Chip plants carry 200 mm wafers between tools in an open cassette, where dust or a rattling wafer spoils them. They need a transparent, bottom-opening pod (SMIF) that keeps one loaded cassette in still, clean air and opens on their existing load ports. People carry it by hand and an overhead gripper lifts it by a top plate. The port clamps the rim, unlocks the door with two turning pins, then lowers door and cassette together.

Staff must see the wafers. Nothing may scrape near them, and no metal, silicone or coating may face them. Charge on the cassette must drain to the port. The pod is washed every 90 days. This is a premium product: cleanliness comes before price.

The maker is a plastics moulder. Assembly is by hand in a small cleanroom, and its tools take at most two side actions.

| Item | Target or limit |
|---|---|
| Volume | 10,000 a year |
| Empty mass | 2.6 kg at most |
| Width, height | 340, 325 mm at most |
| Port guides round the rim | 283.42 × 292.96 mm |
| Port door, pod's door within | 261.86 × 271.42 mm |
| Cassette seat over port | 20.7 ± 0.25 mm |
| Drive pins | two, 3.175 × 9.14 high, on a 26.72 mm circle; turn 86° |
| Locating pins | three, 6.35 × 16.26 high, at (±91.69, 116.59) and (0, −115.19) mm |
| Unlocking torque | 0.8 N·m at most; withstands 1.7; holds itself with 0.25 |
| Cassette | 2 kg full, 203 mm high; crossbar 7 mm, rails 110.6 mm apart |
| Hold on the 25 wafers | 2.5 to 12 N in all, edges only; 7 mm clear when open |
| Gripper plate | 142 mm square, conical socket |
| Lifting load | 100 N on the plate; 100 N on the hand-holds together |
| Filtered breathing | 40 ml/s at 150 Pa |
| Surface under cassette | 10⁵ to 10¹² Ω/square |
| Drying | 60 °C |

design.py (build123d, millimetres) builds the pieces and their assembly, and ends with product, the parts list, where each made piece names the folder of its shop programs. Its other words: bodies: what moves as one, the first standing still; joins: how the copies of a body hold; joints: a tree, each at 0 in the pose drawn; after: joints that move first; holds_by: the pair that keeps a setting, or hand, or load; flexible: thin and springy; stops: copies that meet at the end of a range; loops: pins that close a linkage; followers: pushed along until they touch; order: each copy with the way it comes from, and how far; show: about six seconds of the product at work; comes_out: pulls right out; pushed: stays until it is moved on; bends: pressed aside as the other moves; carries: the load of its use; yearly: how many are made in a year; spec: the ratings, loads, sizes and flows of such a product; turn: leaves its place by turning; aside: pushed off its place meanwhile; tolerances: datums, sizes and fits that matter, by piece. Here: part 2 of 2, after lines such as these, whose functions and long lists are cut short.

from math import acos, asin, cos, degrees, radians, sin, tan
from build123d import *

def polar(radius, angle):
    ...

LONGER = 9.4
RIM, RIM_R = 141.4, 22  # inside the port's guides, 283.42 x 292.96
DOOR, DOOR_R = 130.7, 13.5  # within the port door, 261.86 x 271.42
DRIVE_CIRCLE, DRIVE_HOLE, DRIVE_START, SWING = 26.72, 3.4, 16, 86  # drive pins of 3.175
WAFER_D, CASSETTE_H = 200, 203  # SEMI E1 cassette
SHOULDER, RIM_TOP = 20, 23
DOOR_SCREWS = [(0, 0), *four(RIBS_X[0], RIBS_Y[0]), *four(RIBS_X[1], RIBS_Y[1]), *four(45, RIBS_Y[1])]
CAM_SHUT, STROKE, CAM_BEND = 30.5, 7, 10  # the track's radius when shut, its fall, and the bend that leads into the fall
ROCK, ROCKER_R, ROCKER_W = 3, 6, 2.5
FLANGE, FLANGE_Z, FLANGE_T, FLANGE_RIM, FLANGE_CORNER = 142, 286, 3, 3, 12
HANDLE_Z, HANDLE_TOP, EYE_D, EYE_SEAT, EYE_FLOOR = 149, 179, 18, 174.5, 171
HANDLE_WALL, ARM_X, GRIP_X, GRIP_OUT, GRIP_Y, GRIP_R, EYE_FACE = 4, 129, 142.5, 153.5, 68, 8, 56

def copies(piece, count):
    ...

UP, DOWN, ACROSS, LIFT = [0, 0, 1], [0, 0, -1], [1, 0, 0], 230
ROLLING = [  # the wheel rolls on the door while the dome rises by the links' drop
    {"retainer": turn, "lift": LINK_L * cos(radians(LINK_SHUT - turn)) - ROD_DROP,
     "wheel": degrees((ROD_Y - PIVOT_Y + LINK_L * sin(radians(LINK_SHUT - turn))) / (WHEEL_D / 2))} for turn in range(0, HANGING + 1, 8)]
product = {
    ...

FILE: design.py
    "order": [
        {"put": ["Door housing-1"]},
        {"put": copies("Latch arm", 2), "from": DOWN, "travel": 25},
        {"put": ["Cam hub-1"], "from": DOWN, "travel": 25},
        {"put": copies("Detent spring", 2), "from": DOWN, "travel": 25},
        {"put": ["Door plate-1"], "from": DOWN, "travel": 20},
        {"put": copies("Door screw", len(DOOR_SCREWS)), "from": DOWN, "travel": 20},
        {"put": ["Gasket-1"], "from": UP, "travel": 20},
        {"put": ["Label-1", *copies("Breather filter", 2)], "from": UP, "travel": 15},
        {"group": "retainer", "steps": [
            {"put": ["Retainer frame-1"]},
            {"put": copies("Link", 2), "path": [[0, 0, -6], [0, 35, 0]]},
            {"put": ["Retainer bar-1"], "path": [[0, 0, -6], [0, -20, 0]]},
            {"put": ["Wheel-1"], "from": DOWN, "travel": 15},
        ]},
        {"group": "cover", "steps": [
            {"put": ["Dome-1"]},
            {"put": ["Hold-down-1"], "from": DOWN, "travel": 260},
            {"put": ["@retainer"], "from": DOWN, "travel": 260},
            {"put": copies("Retainer screw", 2), "from": DOWN, "travel": 260},
            {"put": copies("Handle", 2), "from": UP, "travel": 120},
            {"put": copies("Handle screw", 4), "from": UP, "travel": 110},
            {"put": ["Robot flange-1"], "from": UP, "travel": 20},
            {"put": copies("Flange screw", 4), "from": UP, "travel": 55},
        ]},
        {"put": ["@cover"], "from": UP, "travel": 40, "aside": {"Latch arm-1": [0, *polar(STROKE, 180 - ROCK)], "Latch arm-2": [0, *polar(STROKE, ROCK)]}},
    ],
    "show": [
        {"move": {"cam": SWING}, "seconds": 1},
        *[{"move": step, "seconds": 0.15, "steady": True} for step in ROLLING[1:]],
        {"move": {"lift": LIFT}, "seconds": 1.5},
        {"move": ROLLING[-1], "seconds": 1.5},
        *[{"move": step, "seconds": 0.15, "steady": True} for step in ROLLING[-2::-1]],
        {"move": {"cam": 0}, "seconds": 1},
    ],
    "carries": [{"on": ["Door housing-1"], "newtons": 20}],  # a full cassette
    "tolerances": {
        "Dome": {"datums": [[20, DOOR + LONGER / 2 + 2, 0], [20, RIM + LONGER / 2, SHOULDER + 1], [RIM, 20, SHOULDER + 1]]},  # as it lies in the port's guides
    },
    "spec": {
        "size": [2 * GRIP_OUT, 2 * RIM + LONGER, FLANGE_Z + FLANGE_T + FLANGE_RIM],
        "wafer": WAFER_D,
        "grams": 2300,
        "range_c": [15, 60],
        "celsius": [5, 60],  # it is washed and dried at 60 C
        "mates": [["Dome-1", "SMIF 200 port plate"], ["Door plate-1", "SMIF 200 port door"], ["Cam hub-1", "SMIF 200 drive pins"],
                  ["Door housing-1", "SMIF 200 registration pins"], ["Door housing-1", "cassette 200 H-bar"], ["Robot flange-1", "conveyor gripper"]],
        "loads": [{"on": "Robot flange-1", "newtons": 100, "way": UP}, {"on": "Handle-1", "newtons": 50, "way": UP, "at": [GRIP_X + 2, 0, HANDLE_Z]},
                  {"joint": "cam", "newton_metres": 1.7}],
        "work": [  # by the weakest port's drive: the arms run out unloaded, then each clamps with 40 N at its tips, 12.5 from the rockers
            {"drive": "cam", "by": "motor", "out": "back latch.slide", "travel": STROKE, "newtons": 5, "rated": 800},
            {"drive": "cam", "by": "motor", "out": "back latch.turn", "travel": ROCK, "newtons": 40 * 12.5, "rated": 800},
        ],
    },
}
